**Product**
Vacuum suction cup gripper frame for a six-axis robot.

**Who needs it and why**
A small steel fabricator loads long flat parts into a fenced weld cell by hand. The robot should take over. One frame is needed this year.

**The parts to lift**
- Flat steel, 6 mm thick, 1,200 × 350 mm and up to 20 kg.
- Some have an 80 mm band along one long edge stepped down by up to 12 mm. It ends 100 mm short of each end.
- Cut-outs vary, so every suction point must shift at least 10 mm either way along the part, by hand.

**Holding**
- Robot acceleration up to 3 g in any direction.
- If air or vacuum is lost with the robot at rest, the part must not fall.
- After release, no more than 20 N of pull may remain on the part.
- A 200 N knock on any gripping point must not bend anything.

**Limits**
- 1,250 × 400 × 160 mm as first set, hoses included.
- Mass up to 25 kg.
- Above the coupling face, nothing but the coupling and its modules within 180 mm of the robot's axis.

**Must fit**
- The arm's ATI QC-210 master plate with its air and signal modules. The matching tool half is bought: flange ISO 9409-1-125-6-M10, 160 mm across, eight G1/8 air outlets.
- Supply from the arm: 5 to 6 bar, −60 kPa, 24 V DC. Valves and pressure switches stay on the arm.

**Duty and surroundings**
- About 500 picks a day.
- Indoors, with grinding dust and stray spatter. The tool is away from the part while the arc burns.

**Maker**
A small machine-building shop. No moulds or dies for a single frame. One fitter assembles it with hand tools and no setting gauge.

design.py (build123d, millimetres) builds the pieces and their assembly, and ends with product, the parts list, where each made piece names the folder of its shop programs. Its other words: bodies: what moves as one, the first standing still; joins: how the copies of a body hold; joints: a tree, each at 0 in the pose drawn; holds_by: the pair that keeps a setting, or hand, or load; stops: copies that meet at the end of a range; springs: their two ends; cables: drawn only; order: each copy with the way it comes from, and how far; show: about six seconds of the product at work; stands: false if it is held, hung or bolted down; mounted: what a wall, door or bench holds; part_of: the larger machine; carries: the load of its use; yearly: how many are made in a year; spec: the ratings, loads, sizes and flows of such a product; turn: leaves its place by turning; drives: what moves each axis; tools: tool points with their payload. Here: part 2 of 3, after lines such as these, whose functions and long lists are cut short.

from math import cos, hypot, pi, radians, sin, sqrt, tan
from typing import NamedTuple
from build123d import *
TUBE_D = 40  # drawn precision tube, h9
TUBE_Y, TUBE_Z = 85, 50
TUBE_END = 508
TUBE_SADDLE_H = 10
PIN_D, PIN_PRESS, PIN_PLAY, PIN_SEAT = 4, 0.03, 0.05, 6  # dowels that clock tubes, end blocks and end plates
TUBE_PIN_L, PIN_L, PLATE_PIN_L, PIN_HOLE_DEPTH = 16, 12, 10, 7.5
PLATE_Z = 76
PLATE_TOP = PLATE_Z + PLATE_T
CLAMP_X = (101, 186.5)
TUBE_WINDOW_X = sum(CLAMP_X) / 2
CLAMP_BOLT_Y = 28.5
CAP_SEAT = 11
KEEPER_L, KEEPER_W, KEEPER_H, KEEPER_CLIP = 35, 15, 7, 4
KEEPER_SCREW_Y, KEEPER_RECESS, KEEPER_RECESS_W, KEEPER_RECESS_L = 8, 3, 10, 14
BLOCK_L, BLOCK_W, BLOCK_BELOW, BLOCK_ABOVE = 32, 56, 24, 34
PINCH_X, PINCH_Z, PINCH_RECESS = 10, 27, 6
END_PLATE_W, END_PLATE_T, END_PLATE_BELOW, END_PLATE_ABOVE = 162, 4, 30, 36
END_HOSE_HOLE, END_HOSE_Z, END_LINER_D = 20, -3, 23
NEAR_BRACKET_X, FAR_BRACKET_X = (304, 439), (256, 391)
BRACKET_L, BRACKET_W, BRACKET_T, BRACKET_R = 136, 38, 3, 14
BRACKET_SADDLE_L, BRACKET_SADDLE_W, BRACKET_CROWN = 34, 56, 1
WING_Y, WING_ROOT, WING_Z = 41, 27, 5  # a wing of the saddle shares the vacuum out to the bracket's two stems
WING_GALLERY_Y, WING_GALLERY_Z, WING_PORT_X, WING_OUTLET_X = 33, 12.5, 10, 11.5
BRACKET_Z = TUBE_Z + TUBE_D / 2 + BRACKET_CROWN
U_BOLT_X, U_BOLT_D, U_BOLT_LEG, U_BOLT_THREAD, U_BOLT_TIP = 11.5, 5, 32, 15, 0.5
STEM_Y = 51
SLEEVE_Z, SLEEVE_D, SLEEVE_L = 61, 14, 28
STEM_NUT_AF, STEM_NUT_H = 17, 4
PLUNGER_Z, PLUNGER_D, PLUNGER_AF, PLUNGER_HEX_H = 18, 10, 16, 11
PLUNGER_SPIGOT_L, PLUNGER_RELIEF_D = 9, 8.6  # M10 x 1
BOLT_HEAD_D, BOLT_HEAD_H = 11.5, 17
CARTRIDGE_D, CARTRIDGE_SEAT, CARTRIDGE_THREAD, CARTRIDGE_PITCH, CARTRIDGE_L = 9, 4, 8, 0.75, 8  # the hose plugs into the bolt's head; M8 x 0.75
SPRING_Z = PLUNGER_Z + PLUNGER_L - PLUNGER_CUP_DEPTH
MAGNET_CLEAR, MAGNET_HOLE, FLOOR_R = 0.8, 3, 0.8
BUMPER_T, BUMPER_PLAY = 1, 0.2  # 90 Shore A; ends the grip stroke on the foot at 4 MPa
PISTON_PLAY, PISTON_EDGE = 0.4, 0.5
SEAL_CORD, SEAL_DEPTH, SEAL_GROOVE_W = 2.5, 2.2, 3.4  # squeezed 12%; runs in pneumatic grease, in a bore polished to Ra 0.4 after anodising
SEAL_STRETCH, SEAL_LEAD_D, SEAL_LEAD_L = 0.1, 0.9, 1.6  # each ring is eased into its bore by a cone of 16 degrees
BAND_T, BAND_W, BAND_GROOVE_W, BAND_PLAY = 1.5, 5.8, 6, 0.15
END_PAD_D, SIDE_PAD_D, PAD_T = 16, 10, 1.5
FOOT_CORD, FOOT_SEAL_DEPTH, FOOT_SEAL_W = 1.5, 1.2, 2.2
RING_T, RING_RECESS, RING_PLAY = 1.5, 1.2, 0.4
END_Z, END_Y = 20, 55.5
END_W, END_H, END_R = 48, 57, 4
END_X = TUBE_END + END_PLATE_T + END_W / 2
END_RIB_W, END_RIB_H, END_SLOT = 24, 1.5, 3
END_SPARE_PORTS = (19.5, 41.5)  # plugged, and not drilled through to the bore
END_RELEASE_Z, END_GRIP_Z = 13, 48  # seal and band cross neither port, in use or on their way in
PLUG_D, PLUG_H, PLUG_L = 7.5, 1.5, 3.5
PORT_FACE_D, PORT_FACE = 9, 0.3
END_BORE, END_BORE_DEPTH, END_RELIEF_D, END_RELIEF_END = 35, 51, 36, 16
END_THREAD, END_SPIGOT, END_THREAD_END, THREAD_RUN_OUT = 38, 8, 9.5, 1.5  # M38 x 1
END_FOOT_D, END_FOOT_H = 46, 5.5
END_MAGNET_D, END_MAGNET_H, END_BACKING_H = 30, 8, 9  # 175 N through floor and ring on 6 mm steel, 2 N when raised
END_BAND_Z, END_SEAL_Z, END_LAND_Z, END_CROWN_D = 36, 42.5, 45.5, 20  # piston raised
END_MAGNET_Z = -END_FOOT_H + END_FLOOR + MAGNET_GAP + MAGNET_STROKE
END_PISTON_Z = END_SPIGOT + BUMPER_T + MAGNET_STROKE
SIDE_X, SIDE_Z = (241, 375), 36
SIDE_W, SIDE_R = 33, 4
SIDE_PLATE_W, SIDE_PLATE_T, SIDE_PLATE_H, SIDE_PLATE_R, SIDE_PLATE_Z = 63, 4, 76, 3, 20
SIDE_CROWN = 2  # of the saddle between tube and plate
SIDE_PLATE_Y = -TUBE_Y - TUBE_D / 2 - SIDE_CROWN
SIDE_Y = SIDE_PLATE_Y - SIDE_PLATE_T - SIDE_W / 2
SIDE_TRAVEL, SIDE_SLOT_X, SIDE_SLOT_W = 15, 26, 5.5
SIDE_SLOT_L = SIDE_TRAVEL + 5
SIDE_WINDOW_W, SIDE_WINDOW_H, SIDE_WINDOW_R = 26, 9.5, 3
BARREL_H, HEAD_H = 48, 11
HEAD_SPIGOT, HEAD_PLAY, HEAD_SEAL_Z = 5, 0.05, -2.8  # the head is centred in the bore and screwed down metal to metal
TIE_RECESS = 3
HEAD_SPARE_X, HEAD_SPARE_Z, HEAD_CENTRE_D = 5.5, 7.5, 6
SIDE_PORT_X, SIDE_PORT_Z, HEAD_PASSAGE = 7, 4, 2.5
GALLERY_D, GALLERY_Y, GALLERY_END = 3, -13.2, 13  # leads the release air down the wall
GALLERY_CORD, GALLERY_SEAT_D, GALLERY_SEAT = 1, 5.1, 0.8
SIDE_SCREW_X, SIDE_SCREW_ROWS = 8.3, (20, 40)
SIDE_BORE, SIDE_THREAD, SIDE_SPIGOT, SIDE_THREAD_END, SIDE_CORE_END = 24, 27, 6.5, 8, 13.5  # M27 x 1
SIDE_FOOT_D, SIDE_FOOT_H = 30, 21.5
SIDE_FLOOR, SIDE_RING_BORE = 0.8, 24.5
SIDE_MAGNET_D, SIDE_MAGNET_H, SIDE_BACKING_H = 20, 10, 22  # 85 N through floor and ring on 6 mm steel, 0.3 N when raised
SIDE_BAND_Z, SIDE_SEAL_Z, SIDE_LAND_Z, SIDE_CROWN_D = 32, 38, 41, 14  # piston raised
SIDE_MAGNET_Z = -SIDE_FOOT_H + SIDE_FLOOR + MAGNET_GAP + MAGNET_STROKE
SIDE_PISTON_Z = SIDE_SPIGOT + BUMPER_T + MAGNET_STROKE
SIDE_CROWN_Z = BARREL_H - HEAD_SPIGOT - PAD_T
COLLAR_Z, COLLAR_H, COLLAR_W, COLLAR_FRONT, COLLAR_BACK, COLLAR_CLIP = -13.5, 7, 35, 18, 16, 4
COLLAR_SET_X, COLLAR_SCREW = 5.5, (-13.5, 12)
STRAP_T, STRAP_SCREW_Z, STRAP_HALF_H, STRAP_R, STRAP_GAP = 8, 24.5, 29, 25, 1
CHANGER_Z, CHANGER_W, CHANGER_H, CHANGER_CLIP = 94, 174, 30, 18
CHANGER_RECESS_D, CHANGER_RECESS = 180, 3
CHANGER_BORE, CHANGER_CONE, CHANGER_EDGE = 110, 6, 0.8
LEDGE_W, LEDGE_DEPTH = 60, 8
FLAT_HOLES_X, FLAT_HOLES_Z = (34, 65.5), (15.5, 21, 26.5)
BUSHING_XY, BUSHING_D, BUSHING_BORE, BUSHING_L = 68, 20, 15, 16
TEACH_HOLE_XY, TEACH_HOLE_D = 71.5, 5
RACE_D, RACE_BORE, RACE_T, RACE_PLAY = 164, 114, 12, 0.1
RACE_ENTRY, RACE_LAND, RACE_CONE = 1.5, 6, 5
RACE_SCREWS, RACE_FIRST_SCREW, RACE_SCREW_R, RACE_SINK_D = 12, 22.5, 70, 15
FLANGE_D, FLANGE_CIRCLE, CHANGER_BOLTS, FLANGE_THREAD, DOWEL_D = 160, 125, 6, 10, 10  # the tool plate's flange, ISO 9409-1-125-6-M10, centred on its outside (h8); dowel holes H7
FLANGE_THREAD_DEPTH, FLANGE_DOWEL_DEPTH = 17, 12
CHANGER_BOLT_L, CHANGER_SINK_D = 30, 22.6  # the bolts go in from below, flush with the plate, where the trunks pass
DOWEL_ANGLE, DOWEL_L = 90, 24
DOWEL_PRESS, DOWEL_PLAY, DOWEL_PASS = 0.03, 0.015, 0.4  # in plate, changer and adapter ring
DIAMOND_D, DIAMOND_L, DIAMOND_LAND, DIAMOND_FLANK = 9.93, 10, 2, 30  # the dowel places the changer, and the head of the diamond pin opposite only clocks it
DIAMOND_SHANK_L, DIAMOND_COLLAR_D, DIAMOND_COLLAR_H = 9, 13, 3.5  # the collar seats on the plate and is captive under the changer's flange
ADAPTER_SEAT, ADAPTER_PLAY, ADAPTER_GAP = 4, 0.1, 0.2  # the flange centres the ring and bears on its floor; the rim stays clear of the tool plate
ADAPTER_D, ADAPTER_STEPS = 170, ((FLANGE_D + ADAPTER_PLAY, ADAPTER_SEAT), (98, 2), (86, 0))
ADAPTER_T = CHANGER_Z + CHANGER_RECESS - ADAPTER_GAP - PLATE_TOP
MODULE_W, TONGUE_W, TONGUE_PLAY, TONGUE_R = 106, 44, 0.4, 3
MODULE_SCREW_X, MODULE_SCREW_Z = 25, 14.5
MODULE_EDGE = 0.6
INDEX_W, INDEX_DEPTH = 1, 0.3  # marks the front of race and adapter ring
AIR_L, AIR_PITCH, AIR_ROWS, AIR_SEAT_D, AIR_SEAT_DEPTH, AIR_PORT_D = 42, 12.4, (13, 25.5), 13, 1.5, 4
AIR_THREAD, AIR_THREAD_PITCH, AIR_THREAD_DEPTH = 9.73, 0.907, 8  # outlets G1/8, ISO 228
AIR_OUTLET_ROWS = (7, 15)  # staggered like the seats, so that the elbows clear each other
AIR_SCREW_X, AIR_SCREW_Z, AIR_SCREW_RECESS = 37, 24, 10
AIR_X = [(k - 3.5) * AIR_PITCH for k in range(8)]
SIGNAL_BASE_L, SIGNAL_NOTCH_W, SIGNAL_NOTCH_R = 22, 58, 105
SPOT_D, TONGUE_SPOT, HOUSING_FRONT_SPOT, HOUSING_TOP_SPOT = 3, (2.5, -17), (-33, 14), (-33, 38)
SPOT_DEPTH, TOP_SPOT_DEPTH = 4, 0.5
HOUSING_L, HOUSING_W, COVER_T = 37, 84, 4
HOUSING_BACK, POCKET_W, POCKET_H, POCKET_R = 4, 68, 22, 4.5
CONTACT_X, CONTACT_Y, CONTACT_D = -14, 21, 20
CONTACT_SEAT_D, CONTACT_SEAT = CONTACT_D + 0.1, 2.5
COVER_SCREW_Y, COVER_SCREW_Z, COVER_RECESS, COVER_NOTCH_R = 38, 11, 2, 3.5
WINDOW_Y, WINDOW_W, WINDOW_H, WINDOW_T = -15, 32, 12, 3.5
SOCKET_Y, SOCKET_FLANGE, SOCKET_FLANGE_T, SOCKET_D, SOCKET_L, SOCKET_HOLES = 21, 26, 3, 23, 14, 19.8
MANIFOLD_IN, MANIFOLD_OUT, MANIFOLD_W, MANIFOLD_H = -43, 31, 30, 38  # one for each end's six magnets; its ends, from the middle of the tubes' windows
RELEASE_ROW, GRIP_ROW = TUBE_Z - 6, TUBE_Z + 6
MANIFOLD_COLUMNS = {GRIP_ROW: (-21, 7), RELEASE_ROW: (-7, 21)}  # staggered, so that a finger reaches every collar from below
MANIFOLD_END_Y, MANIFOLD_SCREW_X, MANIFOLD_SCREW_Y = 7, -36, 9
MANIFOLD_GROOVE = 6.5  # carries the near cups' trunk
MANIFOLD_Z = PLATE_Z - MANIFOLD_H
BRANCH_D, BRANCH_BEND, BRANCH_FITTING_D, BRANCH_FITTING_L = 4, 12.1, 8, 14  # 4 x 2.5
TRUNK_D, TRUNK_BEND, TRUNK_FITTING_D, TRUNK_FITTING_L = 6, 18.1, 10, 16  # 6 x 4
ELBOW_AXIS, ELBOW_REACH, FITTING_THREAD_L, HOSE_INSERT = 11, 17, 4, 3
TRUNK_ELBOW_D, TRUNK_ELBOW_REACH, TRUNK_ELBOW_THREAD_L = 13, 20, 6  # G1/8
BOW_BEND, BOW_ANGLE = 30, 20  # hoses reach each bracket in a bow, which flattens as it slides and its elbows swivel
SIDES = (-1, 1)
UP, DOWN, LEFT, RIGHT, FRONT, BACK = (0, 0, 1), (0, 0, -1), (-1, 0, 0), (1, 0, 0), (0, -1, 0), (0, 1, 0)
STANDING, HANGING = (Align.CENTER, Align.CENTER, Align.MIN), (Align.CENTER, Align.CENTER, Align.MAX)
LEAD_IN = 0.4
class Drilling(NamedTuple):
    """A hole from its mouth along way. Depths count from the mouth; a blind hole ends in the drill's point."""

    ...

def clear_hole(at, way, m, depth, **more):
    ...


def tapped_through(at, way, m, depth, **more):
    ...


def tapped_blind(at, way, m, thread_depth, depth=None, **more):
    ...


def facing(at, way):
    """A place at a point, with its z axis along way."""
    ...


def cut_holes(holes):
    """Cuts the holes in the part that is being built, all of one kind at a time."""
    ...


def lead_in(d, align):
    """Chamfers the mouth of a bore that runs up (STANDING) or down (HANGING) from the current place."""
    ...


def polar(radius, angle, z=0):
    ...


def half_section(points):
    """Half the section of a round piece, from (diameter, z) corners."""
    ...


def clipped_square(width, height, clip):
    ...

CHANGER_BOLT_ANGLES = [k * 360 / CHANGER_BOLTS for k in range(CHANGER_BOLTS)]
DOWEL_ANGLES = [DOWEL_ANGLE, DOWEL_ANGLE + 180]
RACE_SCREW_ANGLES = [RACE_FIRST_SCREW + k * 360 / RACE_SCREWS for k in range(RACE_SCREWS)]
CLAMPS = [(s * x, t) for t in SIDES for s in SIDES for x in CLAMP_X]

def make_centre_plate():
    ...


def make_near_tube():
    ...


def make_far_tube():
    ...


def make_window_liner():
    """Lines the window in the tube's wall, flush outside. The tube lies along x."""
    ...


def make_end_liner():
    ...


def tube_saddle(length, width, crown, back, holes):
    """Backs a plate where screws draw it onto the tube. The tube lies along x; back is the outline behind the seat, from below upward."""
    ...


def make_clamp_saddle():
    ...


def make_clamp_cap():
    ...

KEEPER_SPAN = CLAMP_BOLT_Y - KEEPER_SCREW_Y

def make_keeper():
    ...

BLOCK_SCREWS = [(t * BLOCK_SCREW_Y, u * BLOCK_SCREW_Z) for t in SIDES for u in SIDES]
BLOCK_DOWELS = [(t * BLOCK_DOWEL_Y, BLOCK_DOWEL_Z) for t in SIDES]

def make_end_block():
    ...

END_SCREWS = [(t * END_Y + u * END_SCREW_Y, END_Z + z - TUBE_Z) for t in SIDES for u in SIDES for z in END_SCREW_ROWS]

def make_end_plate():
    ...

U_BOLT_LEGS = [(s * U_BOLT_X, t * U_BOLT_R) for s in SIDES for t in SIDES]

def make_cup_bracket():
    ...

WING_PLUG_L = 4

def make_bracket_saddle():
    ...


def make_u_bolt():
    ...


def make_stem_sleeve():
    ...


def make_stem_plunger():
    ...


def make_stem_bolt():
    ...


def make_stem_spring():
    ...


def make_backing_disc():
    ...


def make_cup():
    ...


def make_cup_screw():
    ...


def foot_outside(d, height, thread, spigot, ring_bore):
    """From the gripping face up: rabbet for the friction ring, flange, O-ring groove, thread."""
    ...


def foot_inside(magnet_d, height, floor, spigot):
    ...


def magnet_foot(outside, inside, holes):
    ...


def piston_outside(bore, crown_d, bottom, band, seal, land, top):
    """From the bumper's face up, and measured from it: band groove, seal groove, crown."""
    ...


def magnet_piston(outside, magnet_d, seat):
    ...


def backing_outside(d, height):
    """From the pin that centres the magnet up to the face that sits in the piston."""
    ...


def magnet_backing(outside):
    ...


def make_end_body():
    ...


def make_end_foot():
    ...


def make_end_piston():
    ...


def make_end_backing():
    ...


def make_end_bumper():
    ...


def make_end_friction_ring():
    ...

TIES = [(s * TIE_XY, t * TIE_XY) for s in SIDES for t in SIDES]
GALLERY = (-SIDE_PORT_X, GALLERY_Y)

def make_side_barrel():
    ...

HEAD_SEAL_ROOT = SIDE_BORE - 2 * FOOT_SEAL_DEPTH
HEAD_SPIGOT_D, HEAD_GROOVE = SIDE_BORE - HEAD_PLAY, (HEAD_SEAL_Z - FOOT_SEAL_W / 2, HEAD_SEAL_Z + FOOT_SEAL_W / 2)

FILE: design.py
HEAD_OUTSIDE = [
    (HEAD_SPIGOT_D - 0.6, -HEAD_SPIGOT), (HEAD_SPIGOT_D, 0.3 - HEAD_SPIGOT), (HEAD_SPIGOT_D, HEAD_GROOVE[0]), (HEAD_SEAL_ROOT, HEAD_GROOVE[0]),
    (HEAD_SEAL_ROOT, HEAD_GROOVE[1]), (HEAD_SPIGOT_D, HEAD_GROOVE[1]), (HEAD_SPIGOT_D, 0),
]
HEAD_SPARES = [*[((s * HEAD_SPARE_X, -SIDE_W / 2, HEAD_SPARE_Z), BACK) for s in SIDES], *[((-SIDE_W / 2, t * HEAD_SPARE_X, HEAD_SPARE_Z), RIGHT) for t in SIDES]]
HEAD_HOLES = [
    *[clear_hole((x, y, HEAD_H), DOWN, 3, HEAD_H, recess_d=6, recess=TIE_RECESS) for x, y in TIES],
    Drilling((0, 0, HEAD_H), DOWN, HEAD_CENTRE_D, 1),
    *[tapped_blind(at, way, 3, 4) for at, way in HEAD_SPARES],
    *[tapped_blind((s * SIDE_PORT_X, SIDE_W / 2, SIDE_PORT_Z), FRONT, 5, 5.5) for s in SIDES],
    Drilling((-SIDE_PORT_X, SIDE_W / 2, SIDE_PORT_Z), FRONT, HEAD_PASSAGE, SIDE_W / 2 - GALLERY_Y),  # release: to the gallery
    Drilling((*GALLERY, 0), UP, HEAD_PASSAGE, SIDE_PORT_Z, recess_d=GALLERY_SEAT_D, recess=GALLERY_SEAT),
    Drilling((SIDE_PORT_X, SIDE_W / 2, SIDE_PORT_Z), FRONT, HEAD_PASSAGE, SIDE_W / 2 + 1),  # grip: above the piston
    Drilling((SIDE_PORT_X, 0, -HEAD_SPIGOT), UP, HEAD_PASSAGE, HEAD_SPIGOT + SIDE_PORT_Z),
]


def make_side_head():
    with BuildPart() as head:
        with BuildSketch():
            RectangleRounded(SIDE_W, SIDE_W, SIDE_R)
        extrude(amount=HEAD_H)
        revolve(half_section([(0, -HEAD_SPIGOT), *HEAD_OUTSIDE, (0, 0)]), Axis.Z)
        cut_holes(HEAD_HOLES)
    return head.part


SIDE_FOOT_OUTSIDE = foot_outside(SIDE_FOOT_D, SIDE_FOOT_H, SIDE_THREAD, SIDE_SPIGOT, SIDE_RING_BORE)
SIDE_FOOT_INSIDE = foot_inside(SIDE_MAGNET_D, SIDE_FOOT_H, SIDE_FLOOR, SIDE_SPIGOT)


def make_side_foot():
    """It is screwed in and out with a strap wrench."""
    return magnet_foot(SIDE_FOOT_OUTSIDE, SIDE_FOOT_INSIDE, ())


SIDE_PISTON = piston_outside(SIDE_BORE, SIDE_CROWN_D, SIDE_PISTON_Z, SIDE_BAND_Z, SIDE_SEAL_Z, SIDE_LAND_Z, SIDE_CROWN_Z)
SIDE_SEAT = SIDE_MAGNET_Z + SIDE_MAGNET_H + SIDE_BACKING_H - SIDE_PISTON_Z
SIDE_BACKING = backing_outside(SIDE_MAGNET_D, SIDE_BACKING_H)
SIDE_BUMPER = (SIDE_BORE - PISTON_PLAY, SIDE_MAGNET_D + BUMPER_PLAY)


def make_side_piston():
    return magnet_piston(SIDE_PISTON, SIDE_MAGNET_D, SIDE_SEAT)


def make_side_backing():
    return magnet_backing(SIDE_BACKING)


def make_side_bumper():
    return ring(*SIDE_BUMPER, BUMPER_T)


SIDE_RING = (SIDE_FOOT_D, SIDE_RING_BORE + RING_PLAY)


def make_side_friction_ring():
    return ring(*SIDE_RING, RING_T)


COLLAR_BORE = SIDE_FOOT_D + 0.1
COLLAR_OUTLINE = [
    (COLLAR_W / 2 - COLLAR_CLIP, -COLLAR_FRONT), (COLLAR_W / 2, COLLAR_CLIP - COLLAR_FRONT), (COLLAR_W / 2, COLLAR_BACK),
    (-COLLAR_W / 2, COLLAR_BACK), (-COLLAR_W / 2, COLLAR_CLIP - COLLAR_FRONT), (COLLAR_CLIP - COLLAR_W / 2, -COLLAR_FRONT),
]
COLLAR_HOLES = [*[tapped_through((s * COLLAR_SET_X, -COLLAR_FRONT, COLLAR_H / 2), BACK, 3, 5.5) for s in SIDES], tapped_through((*COLLAR_SCREW, COLLAR_H), DOWN, 3, COLLAR_H)]


def make_side_collar():
    with BuildPart() as collar:
        with BuildSketch():
            Polygon(*COLLAR_OUTLINE, align=None)
            Circle(COLLAR_BORE / 2, mode=Mode.SUBTRACT)
        extrude(amount=COLLAR_H)
        cut_holes(COLLAR_HOLES)
    return collar.part


SIDE_SLOTS = [(s * SIDE_SLOT_X, TUBE_Z + u * STRAP_SCREW_Z + SIDE_TRAVEL / 2 - SIDE_PLATE_Z) for s in SIDES for u in SIDES]
SIDE_WINDOW_Y = SIDE_Z + BARREL_H + SIDE_PORT_Z - SIDE_PLATE_Z
SIDE_PLATE_HOLES = [clear_hole((s * SIDE_SCREW_X, SIDE_Z + z - SIDE_PLATE_Z, 0), UP, 3, SIDE_PLATE_T, sink_d=6.72) for s in SIDES for z in SIDE_SCREW_ROWS]


def make_side_plate():
    with BuildPart() as plate:
        with BuildSketch():
            RectangleRounded(SIDE_PLATE_W, SIDE_PLATE_H, SIDE_PLATE_R, align=(Align.CENTER, Align.MIN))
            with Locations(*SIDE_SLOTS):
                SlotOverall(SIDE_SLOT_L, SIDE_SLOT_W, rotation=90, mode=Mode.SUBTRACT)
            with Locations((0, SIDE_WINDOW_Y)):
                RectangleRounded(SIDE_WINDOW_W, SIDE_WINDOW_H, SIDE_WINDOW_R, mode=Mode.SUBTRACT)
        extrude(amount=SIDE_PLATE_T)
        cut_holes(SIDE_PLATE_HOLES)
    return plate.part


STRAP_SADDLE = (
    STRAP_T, 2 * STRAP_HALF_H, SIDE_CROWN, [(STRAP_HALF_H, TUBE_D / 2 + SIDE_CROWN - TUBE_SADDLE_H)],
    [clear_hole((0, u * STRAP_SCREW_Z, TUBE_D / 2 + SIDE_CROWN), DOWN, 5, TUBE_SADDLE_H) for u in SIDES],
)


def make_strap_saddle():
    return tube_saddle(*STRAP_SADDLE)


STRAP_LEG = TUBE_D / 2 + SIDE_CROWN - TUBE_SADDLE_H - STRAP_GAP
STRAP_HOLES = [tapped_blind((-STRAP_LEG, u * STRAP_SCREW_Z, STRAP_T / 2), RIGHT, 5, 11) for u in SIDES]


def make_tube_strap():
    with BuildPart() as strap:
        with BuildSketch():
            with Locations((STRAP_R - STRAP_HALF_H, 0)):
                Circle(STRAP_HALF_H)
                Rectangle(STRAP_HALF_H, 2 * STRAP_HALF_H, align=(Align.MAX, Align.CENTER))
            Circle(TUBE_D / 2, mode=Mode.SUBTRACT)
            Rectangle(TUBE_D, TUBE_D, align=(Align.MAX, Align.CENTER), mode=Mode.SUBTRACT)
            with Locations((-STRAP_LEG, 0)):
                Rectangle(TUBE_D, 2 * TUBE_D, align=(Align.MAX, Align.CENTER), mode=Mode.SUBTRACT)
        extrude(amount=STRAP_T)
        cut_holes(STRAP_HOLES)
    return strap.part


# ================================================================ changer, tool half
CHANGER_FLAT = CHANGER_W / 2
RACE_Z = CHANGER_H - RACE_T
FLANGE_Z = PLATE_TOP + ADAPTER_SEAT - CHANGER_Z
BUSHINGS = [(s * BUSHING_XY, s * BUSHING_XY) for s in SIDES]
CHANGER_HOLES = [
    *[tapped_blind(polar(FLANGE_CIRCLE / 2, a, FLANGE_Z), UP, FLANGE_THREAD, FLANGE_THREAD_DEPTH, FLANGE_THREAD_DEPTH) for a in CHANGER_BOLT_ANGLES],
    *[Drilling(polar(FLANGE_CIRCLE / 2, a, FLANGE_Z), UP, DOWEL_D + DOWEL_PLAY, FLANGE_DOWEL_DEPTH) for a in DOWEL_ANGLES],
    *[tapped_blind(polar(RACE_SCREW_R, a, RACE_Z), DOWN, 6, RACE_Z - CHANGER_RECESS) for a in RACE_SCREW_ANGLES],
    *[Drilling((s * TEACH_HOLE_XY, -s * TEACH_HOLE_XY, CHANGER_H), DOWN, TEACH_HOLE_D, 10) for s in SIDES],
    *[tapped_blind((s * x, -CHANGER_FLAT, z), BACK, 3, 5) for s in SIDES for x in FLAT_HOLES_X for z in FLAT_HOLES_Z],
    *[tapped_blind((CHANGER_FLAT, s * x, z), LEFT, 3, 5) for s in SIDES for x in FLAT_HOLES_X for z in FLAT_HOLES_Z],
    *[tapped_blind((s * AIR_SCREW_X, CHANGER_FLAT, AIR_SCREW_Z), FRONT, 4, 9) for s in SIDES],
    *[tapped_blind((-CHANGER_FLAT, s * MODULE_SCREW_X, MODULE_SCREW_Z), RIGHT, 4, 11.2) for s in SIDES],
]


def make_changer_body():
    with BuildPart() as body:
        with BuildSketch():
            Polygon(*clipped_square(CHANGER_W, CHANGER_W, CHANGER_CLIP), align=None)
        extrude(amount=CHANGER_H)
        chamfer(body.edges().group_by(Axis.Z)[-1], CHANGER_EDGE)
        Cylinder(CHANGER_RECESS_D / 2, CHANGER_RECESS, align=STANDING, mode=Mode.SUBTRACT)
        revolve(half_section([(0, FLANGE_Z), (FLANGE_D - 2 * LEAD_IN, FLANGE_Z), (FLANGE_D, FLANGE_Z + LEAD_IN), (FLANGE_D, CHANGER_RECESS), (0, CHANGER_RECESS)]), Axis.Z)
        seat = [(RACE_D + RACE_PLAY + 2 * LEAD_IN, CHANGER_H), (RACE_D + RACE_PLAY, CHANGER_H - LEAD_IN), (RACE_D + RACE_PLAY, RACE_Z), (CHANGER_BORE + 2 * CHANGER_CONE, RACE_Z), (CHANGER_BORE, RACE_Z - CHANGER_CONE), (CHANGER_BORE, FLANGE_Z)]
        revolve(half_section([(0, CHANGER_H), *seat, (0, FLANGE_Z)]), Axis.Z, mode=Mode.SUBTRACT)
        with Locations((0, 0, CHANGER_H)):
            Box(LEDGE_W, CHANGER_W, LEDGE_DEPTH, align=HANGING, mode=Mode.SUBTRACT)
            Box(CHANGER_W, LEDGE_W, LEDGE_DEPTH, align=HANGING, mode=Mode.SUBTRACT)
            with Locations(*BUSHINGS):
                Cylinder(BUSHING_D / 2, BUSHING_L, align=HANGING, mode=Mode.SUBTRACT)
                lead_in(BUSHING_D, HANGING)
        cut_holes(CHANGER_HOLES)
    return body.part


RACE_INSIDE = [(RACE_BORE + 2 * RACE_ENTRY, RACE_T), (RACE_BORE, RACE_T - RACE_ENTRY), (RACE_BORE, RACE_T - RACE_LAND), (RACE_BORE + 2 * RACE_CONE, RACE_T - RACE_LAND - RACE_CONE), (RACE_BORE + 2 * RACE_CONE, 0)]
RACE_OUTSIDE = [(RACE_D - 1, 0), (RACE_D, 0.5), (RACE_D, RACE_T - 0.5), (RACE_D - 1, RACE_T)]
RACE_HOLES = [clear_hole(polar(RACE_SCREW_R, a, RACE_T), DOWN, 6, RACE_T, sink_d=RACE_SINK_D) for a in RACE_SCREW_ANGLES]


def index_mark(d, height):
    """Cuts a line down the front of the ring that is being built."""
    with Locations((0, -d / 2, 0)):
        Box(INDEX_W, 2 * INDEX_DEPTH, height, align=STANDING, mode=Mode.SUBTRACT)

def make_locking_race():
    with BuildPart() as race:
        revolve(half_section(RACE_OUTSIDE + RACE_INSIDE), Axis.Z)
        index_mark(RACE_D, RACE_T)
        cut_holes(RACE_HOLES)
    return race.part


BUSHING_PRESS = 0.05
BUSHING_OUTSIDE = [(BUSHING_D - 0.8, 0), (BUSHING_D + BUSHING_PRESS, 1.2), (BUSHING_D + BUSHING_PRESS, BUSHING_L)]
BUSHING_INSIDE = [(BUSHING_BORE + 2, BUSHING_L), (BUSHING_BORE, BUSHING_L - 1), (BUSHING_BORE, 0)]


def make_alignment_bushing():
    with BuildPart() as bushing:
        revolve(half_section(BUSHING_OUTSIDE + BUSHING_INSIDE), Axis.Z)
    return bushing.part


ADAPTER_INSIDE = [
    (FLANGE_D + ADAPTER_PLAY + 2 * LEAD_IN, ADAPTER_T),
    *[corner for (d, z), above in zip(ADAPTER_STEPS, (ADAPTER_T - LEAD_IN, *[z for _, z in ADAPTER_STEPS])) for corner in ((d, above), (d, z))],
]
ADAPTER_HOLES = [
    *[clear_hole(polar(FLANGE_CIRCLE / 2, a, ADAPTER_SEAT), DOWN, FLANGE_THREAD, ADAPTER_SEAT) for a in CHANGER_BOLT_ANGLES],
    *[Drilling(polar(FLANGE_CIRCLE / 2, a, ADAPTER_SEAT), DOWN, d + DOWEL_PASS, ADAPTER_SEAT, through=True) for a, d in zip(DOWEL_ANGLES, (DOWEL_D, DIAMOND_COLLAR_D))],
]


def make_adapter_ring():
    with BuildPart() as adapter:
        revolve(half_section([(ADAPTER_D, 0), (ADAPTER_D, ADAPTER_T), *ADAPTER_INSIDE]), Axis.Z)
        index_mark(ADAPTER_D, ADAPTER_T)
        cut_holes(ADAPTER_HOLES)
    return adapter.part


def tongue(centre, radius, turn):
    """The lip by which a module rests on a ledge. Its end follows a circle that lies centre in front of the module's face."""
    with BuildSketch(Plane.XY.offset(CHANGER_H).rotated((0, 0, turn)), mode=Mode.PRIVATE) as lip:
        Rectangle(centre / 2, TONGUE_W, align=(Align.MIN, Align.CENTER))
        with Locations((centre, 0)):
            Circle(radius + TONGUE_PLAY, mode=Mode.SUBTRACT)
    return lip.sketch


AIR_PORTS = [(x, AIR_ROWS[k % 2], AIR_OUTLET_ROWS[k % 2]) for k, x in enumerate(AIR_X)]
AIR_OUTLETS = [Drilling((x, AIR_L, z), FRONT, AIR_PORT_D + 1, AIR_L - y + 1, thread=AIR_THREAD, thread_depth=AIR_THREAD_DEPTH) for x, y, z in AIR_PORTS]
AIR_HOLES = [
    *[Drilling((x, y, CHANGER_H), DOWN, AIR_PORT_D, CHANGER_H - z, recess_d=AIR_SEAT_D, recess=AIR_SEAT_DEPTH) for x, y, z in AIR_PORTS],
    *AIR_OUTLETS,
    *[clear_hole((s * AIR_SCREW_X, AIR_L, AIR_SCREW_Z), FRONT, 4, AIR_L, recess_d=8, recess=AIR_SCREW_RECESS) for s in SIDES],
]


def make_air_module():
    with BuildPart() as block:
        Box(MODULE_W, AIR_L, CHANGER_H, align=(Align.CENTER, Align.MIN, Align.MIN))
        chamfer(block.edges().group_by(Axis.Z)[-1].filter_by(Axis.Y), MODULE_EDGE)
        extrude(tongue(CHANGER_FLAT, RACE_D / 2, -90), -LEDGE_DEPTH)
        cut_holes(AIR_HOLES)
    return block.part


SIGNAL_BASE_HOLES = [
    *[clear_hole((-SIGNAL_BASE_L, t * MODULE_SCREW_X, MODULE_SCREW_Z), RIGHT, 4, SIGNAL_BASE_L) for t in SIDES],
    Drilling((*TONGUE_SPOT, CHANGER_H), DOWN, SPOT_D, SPOT_DEPTH),
]


def make_signal_base():
    with BuildPart() as base:
        Box(SIGNAL_BASE_L, MODULE_W, CHANGER_H, align=(Align.MAX, Align.CENTER, Align.MIN))
        chamfer(base.edges().group_by(Axis.Z)[-1].filter_by(Axis.X), MODULE_EDGE)
        extrude(tongue(CHANGER_FLAT, RACE_D / 2, 0), -LEDGE_DEPTH)
        with BuildSketch(Plane.XY.offset(CHANGER_H)) as ledge:
            with Locations((-SIGNAL_BASE_L, 0)):
                Rectangle(SIGNAL_BASE_L, SIGNAL_NOTCH_W)
            with Locations((CHANGER_FLAT, 0)):
                Circle(SIGNAL_NOTCH_R, mode=Mode.SUBTRACT)
            fillet(ledge.vertices().group_by(Axis.X)[-1], TONGUE_R)
        extrude(amount=-LEDGE_DEPTH, mode=Mode.SUBTRACT)
        cut_holes(SIGNAL_BASE_HOLES)
    return base.part


SIGNAL_MID = CHANGER_H / 2
COVER_SCREWS = [(t * COVER_SCREW_Y, u * COVER_SCREW_Z) for t in SIDES for u in SIDES]
HOUSING_HOLES = [
    *[tapped_blind((-HOUSING_L, y, SIGNAL_MID + z), RIGHT, 3, 7.5) for y, z in COVER_SCREWS],
    *[clear_hole((0, t * MODULE_SCREW_X, MODULE_SCREW_Z), LEFT, 4, HOUSING_BACK) for t in SIDES],
    Drilling((HOUSING_FRONT_SPOT[0], -HOUSING_W / 2, HOUSING_FRONT_SPOT[1]), BACK, SPOT_D, SPOT_DEPTH),
    Drilling((*HOUSING_TOP_SPOT, CHANGER_H), DOWN, SPOT_D, TOP_SPOT_DEPTH),
]


def make_signal_housing():
    with BuildPart() as housing:
        Box(HOUSING_L, HOUSING_W, CHANGER_H, align=(Align.MAX, Align.CENTER, Align.MIN))
        chamfer(housing.edges().group_by(Axis.Z)[-1].filter_by(Axis.X), MODULE_EDGE)
        extrude(tongue(CHANGER_FLAT + SIGNAL_BASE_L, SIGNAL_NOTCH_R, 0), -LEDGE_DEPTH)
        with BuildSketch(Plane.YZ.offset(-HOUSING_L)):
            with Locations((0, SIGNAL_MID)):
                RectangleRounded(POCKET_W, POCKET_H, POCKET_R)
        extrude(amount=HOUSING_L - HOUSING_BACK, mode=Mode.SUBTRACT)
        with Locations((CONTACT_X, CONTACT_Y, CHANGER_H)):
            Cylinder(CONTACT_SEAT_D / 2, CONTACT_SEAT, align=HANGING, mode=Mode.SUBTRACT)
        cut_holes(HOUSING_HOLES)
    return housing.part


SOCKET_SCREWS = [(SOCKET_Y + s * SOCKET_HOLES / 2, u * SOCKET_HOLES / 2) for s in SIDES for u in SIDES]
COVER_NOTCH = (HOUSING_W - 2 * (COVER_SCREW_Y - COVER_NOTCH_R), CHANGER_H - 2 * (COVER_SCREW_Z - COVER_NOTCH_R))
COVER_HOLES = [
    *[clear_hole((-COVER_T, y, z), RIGHT, 3, COVER_T) for y, z in COVER_SCREWS],
    *[tapped_through((-COVER_T, y, z), RIGHT, 2.5, COVER_T) for y, z in SOCKET_SCREWS],
]


def make_signal_cover():
    with BuildPart() as cover:
        with BuildSketch(Plane.YZ):
            Rectangle(HOUSING_W, CHANGER_H)
        extrude(amount=-COVER_T)
        with BuildSketch(Plane.YZ.offset(-COVER_T)):
            with GridLocations(HOUSING_W, CHANGER_H, 2, 2):
                RectangleRounded(*COVER_NOTCH, COVER_NOTCH_R)  # the screws' heads lie in open corners
        extrude(amount=COVER_RECESS, mode=Mode.SUBTRACT)
        cut_holes(COVER_HOLES)
    return cover.part


WINDOW_CORNER, WINDOW_EDGE = 1.5, 0.8


def make_switch_window():
    """The signal module's tool number is read through it."""
    with BuildPart() as window:
        with BuildSketch():
            RectangleRounded(WINDOW_W, WINDOW_H, WINDOW_CORNER)
        extrude(amount=WINDOW_T)
        chamfer(window.edges().group_by(Axis.Z)[-1], WINDOW_EDGE)
    return window.part


def make_contact_block():
    with BuildPart() as block:
        revolve(half_section([(0, 1), (CONTACT_D - 5, 1), (CONTACT_D - 5, 2), (CONTACT_D, 2), (CONTACT_D, 0), (0, 0)]), Axis.Z)
        with Locations((0, 0, 1)), PolarLocations(4.8, 8):
            Cylinder(1.2, 0.8, align=STANDING)
    return block.part


def make_signal_socket():
    with BuildPart() as socket:
        with BuildSketch():
            RectangleRounded(SOCKET_FLANGE, SOCKET_FLANGE, 3)
            with GridLocations(SOCKET_HOLES, SOCKET_HOLES, 2, 2):
                Circle(2.7 / 2, mode=Mode.SUBTRACT)
        extrude(amount=SOCKET_FLANGE_T)
        top = SOCKET_FLANGE_T + SOCKET_L
        shell = [(SOCKET_D, 1), (SOCKET_D, top - 0.7), (SOCKET_D - 1.4, top), (SOCKET_D - 3, top), (SOCKET_D - 3, top - 3)]
        revolve(half_section([(0, 1), *shell, (0, top - 3)]), Axis.Z)
        with Locations((0, 0, top - 3)), PolarLocations(5, 6):
            Cylinder(1, 5, align=HANGING, mode=Mode.SUBTRACT)
    return socket.part


# ================================================================ manifold
ROWS = (RELEASE_ROW, GRIP_ROW)
MANIFOLD_INLETS = [((MANIFOLD_IN, 0, row - MANIFOLD_Z), LEFT) for row in ROWS]
MANIFOLD_SIDES = [((x, t * MANIFOLD_W / 2, row - MANIFOLD_Z), (0, t, 0)) for t in SIDES for row in ROWS for x in MANIFOLD_COLUMNS[row]]
MANIFOLD_ENDS = [((MANIFOLD_OUT, t * MANIFOLD_END_Y, row - MANIFOLD_Z), RIGHT) for t in SIDES for row in ROWS]
MANIFOLD_SCREWS = [(MANIFOLD_SCREW_X, t * MANIFOLD_SCREW_Y, 0) for t in SIDES]
MANIFOLD_HOLES = [
    *[tapped_blind((MANIFOLD_IN, 0, row - MANIFOLD_Z), RIGHT, 6, 6, depth=MANIFOLD_COLUMNS[row][1] - MANIFOLD_IN - 1) for row in ROWS],
    *[tapped_blind(at, (0, -way[1], 0), 5, 5.5, depth=MANIFOLD_W / 2 + 0.5) for at, way in MANIFOLD_SIDES],
    *[tapped_blind((MANIFOLD_OUT, t * MANIFOLD_END_Y, row - MANIFOLD_Z), LEFT, 5, 5.5, depth=MANIFOLD_OUT - MANIFOLD_COLUMNS[row][1]) for t in SIDES for row in ROWS],
    *[clear_hole(at, UP, 5, MANIFOLD_H) for at in MANIFOLD_SCREWS],
]


def make_manifold():
    """A grip and a release gallery, each with two outlets to either tube and two, in the outer end, to the side magnets."""
    with BuildPart() as manifold:
        with Locations(((MANIFOLD_IN + MANIFOLD_OUT) / 2, 0, 0)):
            Box(MANIFOLD_OUT - MANIFOLD_IN, MANIFOLD_W, MANIFOLD_H, align=STANDING)
            with Locations((0, 0, MANIFOLD_H)):
                Box(MANIFOLD_OUT - MANIFOLD_IN, MANIFOLD_GROOVE, MANIFOLD_GROOVE, align=HANGING, mode=Mode.SUBTRACT)
        cut_holes(MANIFOLD_HOLES)
    return manifold.part


# ================================================================ standard parts
SOCKET_HEAD = {2.5: (4.5, 2), 3: (5.5, 2.5), 4: (7, 3), 5: (8.5, 4), 6: (10, 5), 8: (13, 6)}  # ISO 4762: head, key
SUNK_HEAD = {3: (6.72, 2), 6: (13.44, 4), 10: (22.4, 6)}  # ISO 10642: head, key
BUTTON_HEAD = {5: (9.5, 2.75, 3)}  # ISO 7380: head, height, key
WASHER_T = 1  # ISO 7089 M5
SET_SCREW_L, SET_SCREW_POINT = 3, 2.3  # ISO 4026 M3
O_RINGS = {  # nitrile: bore, cord
    "End piston seal": (END_BORE - 2 * SEAL_DEPTH - SEAL_STRETCH, SEAL_CORD), "Side piston seal": (SIDE_BORE - 2 * SEAL_DEPTH - SEAL_STRETCH, SEAL_CORD),
    "End foot seal": (END_THREAD - 2, FOOT_CORD), "Side foot seal": (SIDE_THREAD - 2, FOOT_CORD),
    "Side head seal": (HEAD_SEAL_ROOT - SEAL_STRETCH, FOOT_CORD), "Gallery seal": (GALLERY_D, GALLERY_CORD),
}


def ring(outside, inside, height):
    with BuildPart() as piece:
        with BuildSketch():
            Circle(outside / 2)
            Circle(inside / 2, mode=Mode.SUBTRACT)
        extrude(amount=height)
    return piece.part


def screw(m, length, head, key, key_depth):
    tip, top = min(0.12 * m, 0.6), head[-1][1]
    with BuildPart() as piece:
        revolve(half_section([(0, -length), (m - 2 * tip, -length), (m, tip - length), *head, (0, top)]), Axis.Z)
        with BuildSketch(Plane.XY.offset(top)):
            RegularPolygon(key / 2, 6, major_radius=False)
        extrude(amount=-key_depth, mode=Mode.SUBTRACT)
    return piece.part


def make_cap_screw(m, length):
    d, key = SOCKET_HEAD[m]
    return screw(m, length, [(m, 0), (d, 0), (d, 0.9 * m), (d - 0.2 * m, m)], key, 0.55 * m)


def make_sunk_screw(m, length):
    d, key = SUNK_HEAD[m]
    return screw(m, length, [(m, (m - d) / 2), (d, 0)], key, 0.4 * m)


def make_button_screw(m, length):
    d, h, key = BUTTON_HEAD[m]
    return screw(m, length, [(m, 0), (d, 0), (d, 0.15 * h), (0.9 * d, 0.4 * h), (0.68 * d, 0.76 * h), (0.4 * d, h)], key, 0.55 * h)


def make_set_screw(m, length):
    return screw(m, length, [(m, 0)], m / 2, 1.5)


def make_port_plug(m):
    d = PLUG_D + m - 5
    return screw(m, PLUG_L, [(m, 0), (d, 0), (d, PLUG_H)], m / 2, 2.5)


def make_nut(m, across, height):
    corner = across / cos(radians(30))
    bevel = (corner - across) / 2 * tan(radians(30))
    with BuildPart() as nut:
        with BuildSketch():
            RegularPolygon(across / 2, 6, major_radius=False)
        extrude(amount=height)
        revolve(half_section([(m, 0), (across - 0.2, 0), (corner + 0.2, bevel), (corner + 0.2, height - bevel), (across - 0.2, height), (m, height)]), Axis.Z, mode=Mode.INTERSECT)
    return nut.part


def make_lock_nut():
    with BuildPart() as nut:
        add(make_nut(5, 8, 4.7))
        revolve(half_section([(5, 4.7), (7.5, 4.7), (7.5, 5.6), (6.4, 6.2), (5, 6.2)]), Axis.Z)
    return nut.part


def make_dowel(d, length):
    with BuildPart() as dowel:
        Cylinder(d / 2, length, align=STANDING)
        chamfer(dowel.edges().filter_by(GeomType.CIRCLE), d / 10)
    return dowel.part


def make_diamond_pin():
    """A round shank, a collar, and a head with four flats that bears only on its two lands, toward +y and -y."""
    top, edge = DIAMOND_COLLAR_H + DIAMOND_L, DOWEL_D / 10
    shank = [(DOWEL_D - 2 * edge, -DIAMOND_SHANK_L), (DOWEL_D, edge - DIAMOND_SHANK_L), (DOWEL_D, 0)]
    collar = [(DIAMOND_COLLAR_D, 0), (DIAMOND_COLLAR_D, DIAMOND_COLLAR_H)]
    head = [(DIAMOND_D, DIAMOND_COLLAR_H), (DIAMOND_D, top - edge), (DIAMOND_D - 2 * edge, top)]
    ridge = DIAMOND_LAND / 2 + sqrt(DIAMOND_D**2 - DIAMOND_LAND**2) / 2 * tan(radians(DIAMOND_FLANK))
    tip = ridge / tan(radians(DIAMOND_FLANK))
    with BuildPart() as pin:
        revolve(half_section([(0, -DIAMOND_SHANK_L), *shank, *collar, *head, (0, top)]), Axis.Z)
        with BuildSketch(Plane.XY.offset(DIAMOND_COLLAR_H)):
            Circle(DOWEL_D)
            Polygon((ridge, 0), (0, tip), (-ridge, 0), (0, -tip), align=None, mode=Mode.SUBTRACT)
        extrude(amount=DIAMOND_L, mode=Mode.SUBTRACT)
    return pin.part


def make_o_ring(bore, cord):
    with BuildPart() as seal:
        Torus((bore + cord) / 2, cord / 2)
    return seal.part


def make_guide_band(bore):
    with BuildPart() as band:
        with BuildSketch():
            Circle((bore - BAND_PLAY) / 2)
            Circle(bore / 2 - BAND_T, mode=Mode.SUBTRACT)
            Rectangle(bore, 1.5, align=(Align.MIN, Align.CENTER), mode=Mode.SUBTRACT)
        extrude(amount=BAND_W / 2, both=True)
    return band.part


def make_pad(d):
    with BuildPart() as pad:
        Cone(0.42 * d, d / 2, PAD_T, align=HANGING)
    return pad.part


def make_magnet(d, height):
    with BuildPart() as magnet:
        Cylinder(d / 2, height, align=STANDING)
        chamfer(magnet.edges().filter_by(GeomType.CIRCLE), 0.3)
        Hole(MAGNET_HOLE / 2)
    return magnet.part


def make_cartridge():
    """It sinks flush into its port, and is driven by a key through its bore."""
    neck, collar = BRANCH_D + 2, CARTRIDGE_D - 1.5
    body = [(CARTRIDGE_THREAD, -CARTRIDGE_L), (CARTRIDGE_THREAD, -CARTRIDGE_SEAT), (CARTRIDGE_D, -CARTRIDGE_SEAT), (CARTRIDGE_D, -1.5), (neck, -1.5), (neck, -0.8), (collar, -0.8), (collar, 0)]
    with BuildPart() as cartridge:
        revolve(half_section([(0, -CARTRIDGE_L), *body, (0, 0)]), Axis.Z)
        with BuildSketch():
            RegularPolygon(2.5 / 2, 6, major_radius=False)
        extrude(amount=-CARTRIDGE_L, mode=Mode.SUBTRACT)
        Cylinder(BRANCH_D / 2 + 0.1, CARTRIDGE_L - 1.5, align=HANGING, mode=Mode.SUBTRACT)
    return cartridge.part


def make_fitting(m, hose, d, length):
    """The round kind, driven by a key through its bore, so that fittings can stand close."""
    with BuildPart() as fitting:
        body = [(m, -FITTING_THREAD_L), (m, 0), (d, 0), (d, length - 2), (hose + 2, length - 2), (hose + 2, length - 1), (hose + 3.5, length - 1), (hose + 3.5, length)]
        revolve(half_section([(0, -FITTING_THREAD_L), *body, (0, length)]), Axis.Z)
        with BuildSketch():
            RegularPolygon(m / 4, 6, major_radius=False)
        extrude(amount=length, both=True, mode=Mode.SUBTRACT)
        with Locations((0, 0, length)):
            Cylinder(hose / 2 + 0.1, length - 2, align=HANGING, mode=Mode.SUBTRACT)
    return fitting.part


def make_elbow(m, thread_l, d, reach, key):
    with BuildPart() as elbow:
        top = ELBOW_AXIS + TRUNK_FITTING_D / 2 + 2
        Cylinder(m / 2, thread_l, align=HANGING)
        Cylinder(d / 2, top, align=STANDING)
        with BuildSketch(Plane.XY.offset(top)):
            RegularPolygon(key / 2, 6, major_radius=False)
        extrude(amount=-2.5, mode=Mode.SUBTRACT)
        with Locations(facing((0, 0, ELBOW_AXIS), BACK)):
            Cylinder(TRUNK_FITTING_D / 2 - 0.2, reach, align=STANDING)
            Cylinder(TRUNK_D / 2 + 0.1, reach, align=STANDING, mode=Mode.SUBTRACT)
        with Locations((0, 0, ELBOW_AXIS)):
            Cylinder(1.6, ELBOW_AXIS + thread_l, align=HANGING, mode=Mode.SUBTRACT)
    return elbow.part


# ================================================================ places
def half_turn(yes):
    return Rot(0, 0, 180 * yes)


CLAMP_AT = [Pos(x, t * TUBE_Y, TUBE_Z) * half_turn(t < 0) for x, t in CLAMPS]
TUBE_ENDS = [(s, t) for t in SIDES for s in SIDES]
BLOCK_AT = [Pos(s * (TUBE_END - BLOCK_L / 2), t * TUBE_Y, TUBE_Z) for s, t in TUBE_ENDS]
END_PLATE_AT = [Location(Plane((s * TUBE_END, t * TUBE_Y, TUBE_Z), x_dir=(0, s, 0), z_dir=(s, 0, 0))) for s, t in TUBE_ENDS]
ENDS = [(s, t, u) for s, t in TUBE_ENDS for u in SIDES]
END_AT = [Pos(s * END_X, t * TUBE_Y + u * END_Y, END_Z) * half_turn(u > 0) for s, t, u in ENDS]
BRACKETS = [(s * x, t) for t, row in zip(SIDES, (NEAR_BRACKET_X, FAR_BRACKET_X)) for s in SIDES for x in row]
BRACKET_AT = [Pos(x, t * TUBE_Y, TUBE_Z) for x, t in BRACKETS]
STEMS = [(x, t, u) for x, t in BRACKETS for u in SIDES]
STEM_AT = [Pos(x, t * TUBE_Y + u * STEM_Y, 0) for x, t, u in STEMS]
STEM_TOP = SLEEVE_Z + SLEEVE_L + BOLT_HEAD_H
SIDE_MAGNETS = [s * x for s in SIDES for x in SIDE_X]
SIDE_AT = [Pos(x, SIDE_Y, SIDE_Z) for x in SIDE_MAGNETS]
SIDE_PLATE_AT = [Pos(x, SIDE_PLATE_Y, SIDE_PLATE_Z) * Rot(90, 0, 0) for x in SIDE_MAGNETS]
STRAP_X = [x + s * SIDE_SLOT_X for x in SIDE_MAGNETS for s in SIDES]
TUBE_PIN_Z = PLATE_Z + PIN_SEAT - TUBE_PIN_L
MANIFOLD_AT = [Pos(s * TUBE_WINDOW_X, 0, MANIFOLD_Z) * half_turn(s < 0) for s in SIDES]
# Each zone's vacuum enters the inner bracket's wing and goes on from it to the outer one's, whose second port is plugged.
WING_PORTS = [(x, t, side) for x, t in BRACKETS for side in SIDES]
WING_ENDS = [(x, t, side) for x, t, side in WING_PORTS if side * x in (NEAR_BRACKET_X[1], FAR_BRACKET_X[1])]
WING_ELBOWS = [port for port in WING_PORTS if port not in WING_ENDS]
STRAP_SCREW_AT = [facing((x, SIDE_PLATE_Y - SIDE_PLATE_T, TUBE_Z + u * STRAP_SCREW_Z), FRONT) for x in STRAP_X for u in SIDES]
CHANGER_AT = Pos(0, 0, CHANGER_Z)
RACE_SCREW_Z = CHANGER_H - (RACE_SINK_D - SUNK_HEAD[6][0]) / 2
CHANGER_BOLT_Z = PLATE_Z + (CHANGER_SINK_D - SUNK_HEAD[FLANGE_THREAD][0]) / 2
AIR_AT = Pos(0, CHANGER_FLAT, CHANGER_Z)
HOUSING_X = -CHANGER_FLAT - SIGNAL_BASE_L
COVER_X = HOUSING_X - HOUSING_L
SIGNAL_Z = CHANGER_Z + SIGNAL_MID
COLLAR_SET_Y = -sqrt((SIDE_FOOT_D / 2) ** 2 - (COLLAR_SET_X - SET_SCREW_POINT / 2) ** 2) - SET_SCREW_L


def wing_port(x, t, side):
    """A place under a bracket's wing: z points down, and y the way that its elbow swivels."""
    return Pos(x + side * WING_PORT_X, t * TUBE_Y + WING_GALLERY_Y, TUBE_Z + WING_Z) * Rot(0, 0, -side * BOW_ANGLE) * Rot(0, 180, 0)


def outward(x):
    """A place on the signal module's axis whose z points away from the changer."""
    return Location(Plane((x, 0, SIGNAL_Z), x_dir=FRONT, z_dir=LEFT))


if __name__ == "__main__":
    saddle, cap, keeper, block, end_plate = make_clamp_saddle(), make_clamp_cap(), make_keeper(), make_end_block(), make_end_plate()
    bracket, u_bolt, sleeve, plunger, stem_bolt = make_cup_bracket(), make_u_bolt(), make_stem_sleeve(), make_stem_plunger(), make_stem_bolt()
    spring, disc, cup, cup_screw, cartridge = make_stem_spring(), make_backing_disc(), make_cup(), make_cup_screw(), make_cartridge()
    bracket_saddle, strap_saddle, window_liner, end_liner, manifold = make_bracket_saddle(), make_strap_saddle(), make_window_liner(), make_end_liner(), make_manifold()
    end_body, end_foot, end_piston, end_ring, end_backing, end_bumper = make_end_body(), make_end_foot(), make_end_piston(), make_end_friction_ring(), make_end_backing(), make_end_bumper()
    barrel, head, side_foot, side_backing, side_bumper = make_side_barrel(), make_side_head(), make_side_foot(), make_side_backing(), make_side_bumper()
    side_piston, side_ring, collar, side_plate, strap = make_side_piston(), make_side_friction_ring(), make_side_collar(), make_side_plate(), make_tube_strap()
    o_ring = {name: make_o_ring(*size) for name, size in O_RINGS.items()}
    end_band, side_band, end_pad, side_pad, port_plug, wing_plug = make_guide_band(END_BORE), make_guide_band(SIDE_BORE), make_pad(END_PAD_D), make_pad(SIDE_PAD_D), make_port_plug(5), make_port_plug(6)
    end_magnet, side_magnet = make_magnet(END_MAGNET_D, END_MAGNET_H), make_magnet(SIDE_MAGNET_D, SIDE_MAGNET_H)
    fitting, trunk_fitting = make_fitting(5, BRANCH_D, BRANCH_FITTING_D, BRANCH_FITTING_L), make_fitting(6, TRUNK_D, TRUNK_FITTING_D, TRUNK_FITTING_L)
    elbow, trunk_elbow = make_elbow(6, FITTING_THREAD_L, TRUNK_FITTING_D, ELBOW_REACH, 3), make_elbow(AIR_THREAD, TRUNK_ELBOW_THREAD_L, TRUNK_ELBOW_D, TRUNK_ELBOW_REACH, 5)
    bushing, dowel, washer = make_alignment_bushing(), make_dowel(DOWEL_D, DOWEL_L), ring(10, 5.3, WASHER_T)
    pin = {length: make_dowel(PIN_D, length) for length in (TUBE_PIN_L, PIN_L, PLATE_PIN_L)}
    lock_nut, nut_m8, stem_nut = make_lock_nut(), make_nut(8, 13, 6.8), make_nut(SLEEVE_D, STEM_NUT_AF, STEM_NUT_H)
    set_m3, set_m4, button_m5 = make_set_screw(3, SET_SCREW_L), make_set_screw(4, WING_PLUG_L), make_button_screw(5, 20)
    sunk_m3, sunk_m6, changer_bolt = make_sunk_screw(3, 8), make_sunk_screw(6, 25), make_sunk_screw(FLANGE_THREAD, CHANGER_BOLT_L)
    cap_screw = {size: make_cap_screw(*size) for size in [(2.5, 6), (3, 6), (3, 8), (3, 16), (4, 10), (4, 35), (4, 40), (5, 16), (5, 25), (5, 40), (5, 45), (8, 45), (8, 65)]}

    assembly = Compound(children=[
        Pos(0, 0, PLATE_Z) * make_centre_plate(),  # Centre plate-1
        Pos(0, -TUBE_Y, TUBE_Z) * make_near_tube(),  # Near tube-1
        Pos(0, TUBE_Y, TUBE_Z) * make_far_tube(),  # Far tube-1
        *[Pos(s * CLAMP_X[0], t * TUBE_Y, TUBE_PIN_Z) * pin[TUBE_PIN_L] for s, t in TUBE_ENDS],  # Tube pin
        *[facing((s * TUBE_WINDOW_X, t * TUBE_Y, TUBE_Z), (0, -t, 0)) * window_liner for s, t in TUBE_ENDS],  # Window liner
        *[at * saddle for at in CLAMP_AT],  # Clamp saddle
        *[at * cap for at in CLAMP_AT],  # Clamp cap
        *[at * Pos(0, CLAMP_BOLT_Y - KEEPER_SPAN / 2, PLATE_TOP - TUBE_Z) * keeper for at in CLAMP_AT],  # Keeper
        *[at * Pos(0, KEEPER_SCREW_Y, PLATE_TOP - TUBE_Z + KEEPER_H - KEEPER_RECESS) * button_m5 for at in CLAMP_AT],  # Keeper screw
        *[at * facing((0, CLAMP_BOLT_Y, -CAP_SEAT), DOWN) * cap_screw[8, 65] for at in CLAMP_AT],  # Outer clamp bolt

        *[at * facing((0, -CLAMP_BOLT_Y, -CAP_SEAT), DOWN) * cap_screw[8, 45] for at in CLAMP_AT],  # Inner clamp bolt
        *[at * Pos(0, CLAMP_BOLT_Y, PLATE_TOP - TUBE_Z + KEEPER_H) * nut_m8 for at in CLAMP_AT],  # Clamp nut

        *[at * block for at in BLOCK_AT],  # End block
        *[at * facing((0, BLOCK_W / 2, 0), FRONT) * pin[PIN_L] for at in BLOCK_AT],  # Block pin
        *[at * Pos(y, z, -PIN_SEAT) * pin[PLATE_PIN_L] for at in END_PLATE_AT for y, z in BLOCK_DOWELS],  # End plate dowel
        *[at * facing((s * PINCH_X, PINCH_RECESS - BLOCK_W / 2, PINCH_Z), FRONT) * cap_screw[5, 40] for at in BLOCK_AT for s in SIDES],  # Pinch screw
        *[at * end_plate for at in END_PLATE_AT],  # End plate
        *[at * Pos(0, END_HOSE_Z, END_PLATE_T) * end_liner for at in END_PLATE_AT],  # End liner
        *[at * Pos(y, z, END_PLATE_T) * cap_screw[5, 16] for at in END_PLATE_AT for y, z in BLOCK_SCREWS],  # End plate screw
        *[at * facing((y, z, 0), DOWN) * cap_screw[4, 10] for at in END_PLATE_AT for y, z in END_SCREWS],  # End magnet screw

        *[at * end_body for at in END_AT],  # End body
        *[at * end_foot for at in END_AT],  # End foot
        *[at * Pos(0, 0, FOOT_SEAL_W / 2) * o_ring["End foot seal"] for at in END_AT],  # End foot seal
        *[at * Pos(0, 0, RING_RECESS - END_FOOT_H - RING_T) * end_ring for at in END_AT],  # End friction ring
        *[at * Pos(0, 0, END_PISTON_Z) * end_piston for at in END_AT],  # End piston
        *[at * Pos(0, 0, END_MAGNET_Z) * end_magnet for at in END_AT],  # End magnet
        *[at * Pos(0, 0, END_MAGNET_Z + END_MAGNET_H) * end_backing for at in END_AT],  # End backing
        *[at * Pos(0, 0, END_PISTON_Z - BUMPER_T) * end_bumper for at in END_AT],  # End bumper
        *[at * Pos(0, 0, END_SEAL_Z) * o_ring["End piston seal"] for at in END_AT],  # End piston seal
        *[at * Pos(0, 0, END_BAND_Z) * end_band for at in END_AT],  # End guide band
        *[at * facing((0, 0, END_BORE_DEPTH - PAD_T), DOWN) * end_pad for at in END_AT],  # End stop pad
        *[at * facing((0, PORT_FACE - END_RIB_H - END_W / 2, z), FRONT) * port_plug for at in END_AT for z in END_SPARE_PORTS],  # Port plug
        *[at * facing((0, END_W / 2, z), BACK) * fitting for at in END_AT for z in (END_RELEASE_Z, END_GRIP_Z)],  # End fitting

        *[at * bracket_saddle for at in BRACKET_AT],  # Bracket saddle
        *[at * facing((-BRACKET_SADDLE_L / 2, WING_GALLERY_Y, WING_GALLERY_Z), LEFT) * set_m4 for at in BRACKET_AT],  # Gallery plug
        *[wing_port(*port) * elbow for port in WING_ELBOWS],  # Bracket elbow
        *[wing_port(*port) * wing_plug for port in WING_ENDS],  # Bracket plug
        *[at * facing((u * WING_OUTLET_X, WING_Y, WING_GALLERY_Z), BACK) * fitting for at in BRACKET_AT for u in SIDES],  # Bracket fitting
        *[at * Pos(0, 0, BRACKET_Z - TUBE_Z) * bracket for at in BRACKET_AT],  # Cup bracket
        *[at * Pos(s * U_BOLT_X, 0, 0) * u_bolt for at in BRACKET_AT for s in SIDES],  # U-bolt
        *[at * Pos(x, y, BRACKET_Z - TUBE_Z + BRACKET_T) * lock_nut for at in BRACKET_AT for x, y in U_BOLT_LEGS],  # U-bolt nut
        *[at * Pos(0, 0, SLEEVE_Z) * sleeve for at in STEM_AT],  # Stem sleeve
        *[at * Pos(0, 0, BRACKET_Z - STEM_NUT_H) * stem_nut for at in STEM_AT],  # Lower stem nut
        *[at * Pos(0, 0, BRACKET_Z + BRACKET_T) * stem_nut for at in STEM_AT],  # Upper stem nut
        *[at * Pos(0, 0, PLUNGER_Z) * plunger for at in STEM_AT],  # Stem plunger
        *[at * Pos(0, 0, SLEEVE_Z + SLEEVE_L) * stem_bolt for at in STEM_AT],  # Stem bolt
        *[at * Pos(0, 0, SPRING_Z) * spring for at in STEM_AT],  # Stem spring
        *[at * Pos(0, 0, PLUNGER_Z) * disc for at in STEM_AT],  # Backing disc
        *[at * cup for at in STEM_AT],  # Suction cup
        *[at * Pos(0, 0, PLUNGER_Z - PLUNGER_SPIGOT_L) * cup_screw for at in STEM_AT],  # Cup screw
        *[at * Pos(0, 0, STEM_TOP) * cartridge for at in STEM_AT],  # Stem fitting

        *[at * side_plate for at in SIDE_PLATE_AT],  # Side plate
        *[at * facing(hole.at, DOWN) * sunk_m3 for at in SIDE_PLATE_AT for hole in SIDE_PLATE_HOLES],  # Side magnet screw
        *[Location(Plane((x - STRAP_T / 2, -TUBE_Y, TUBE_Z), x_dir=BACK, z_dir=RIGHT)) * strap for x in STRAP_X],  # Tube strap
        *[facing((x, -TUBE_Y, TUBE_Z), FRONT) * strap_saddle for x in STRAP_X],  # Strap saddle
        *[at * washer for at in STRAP_SCREW_AT],  # Strap washer
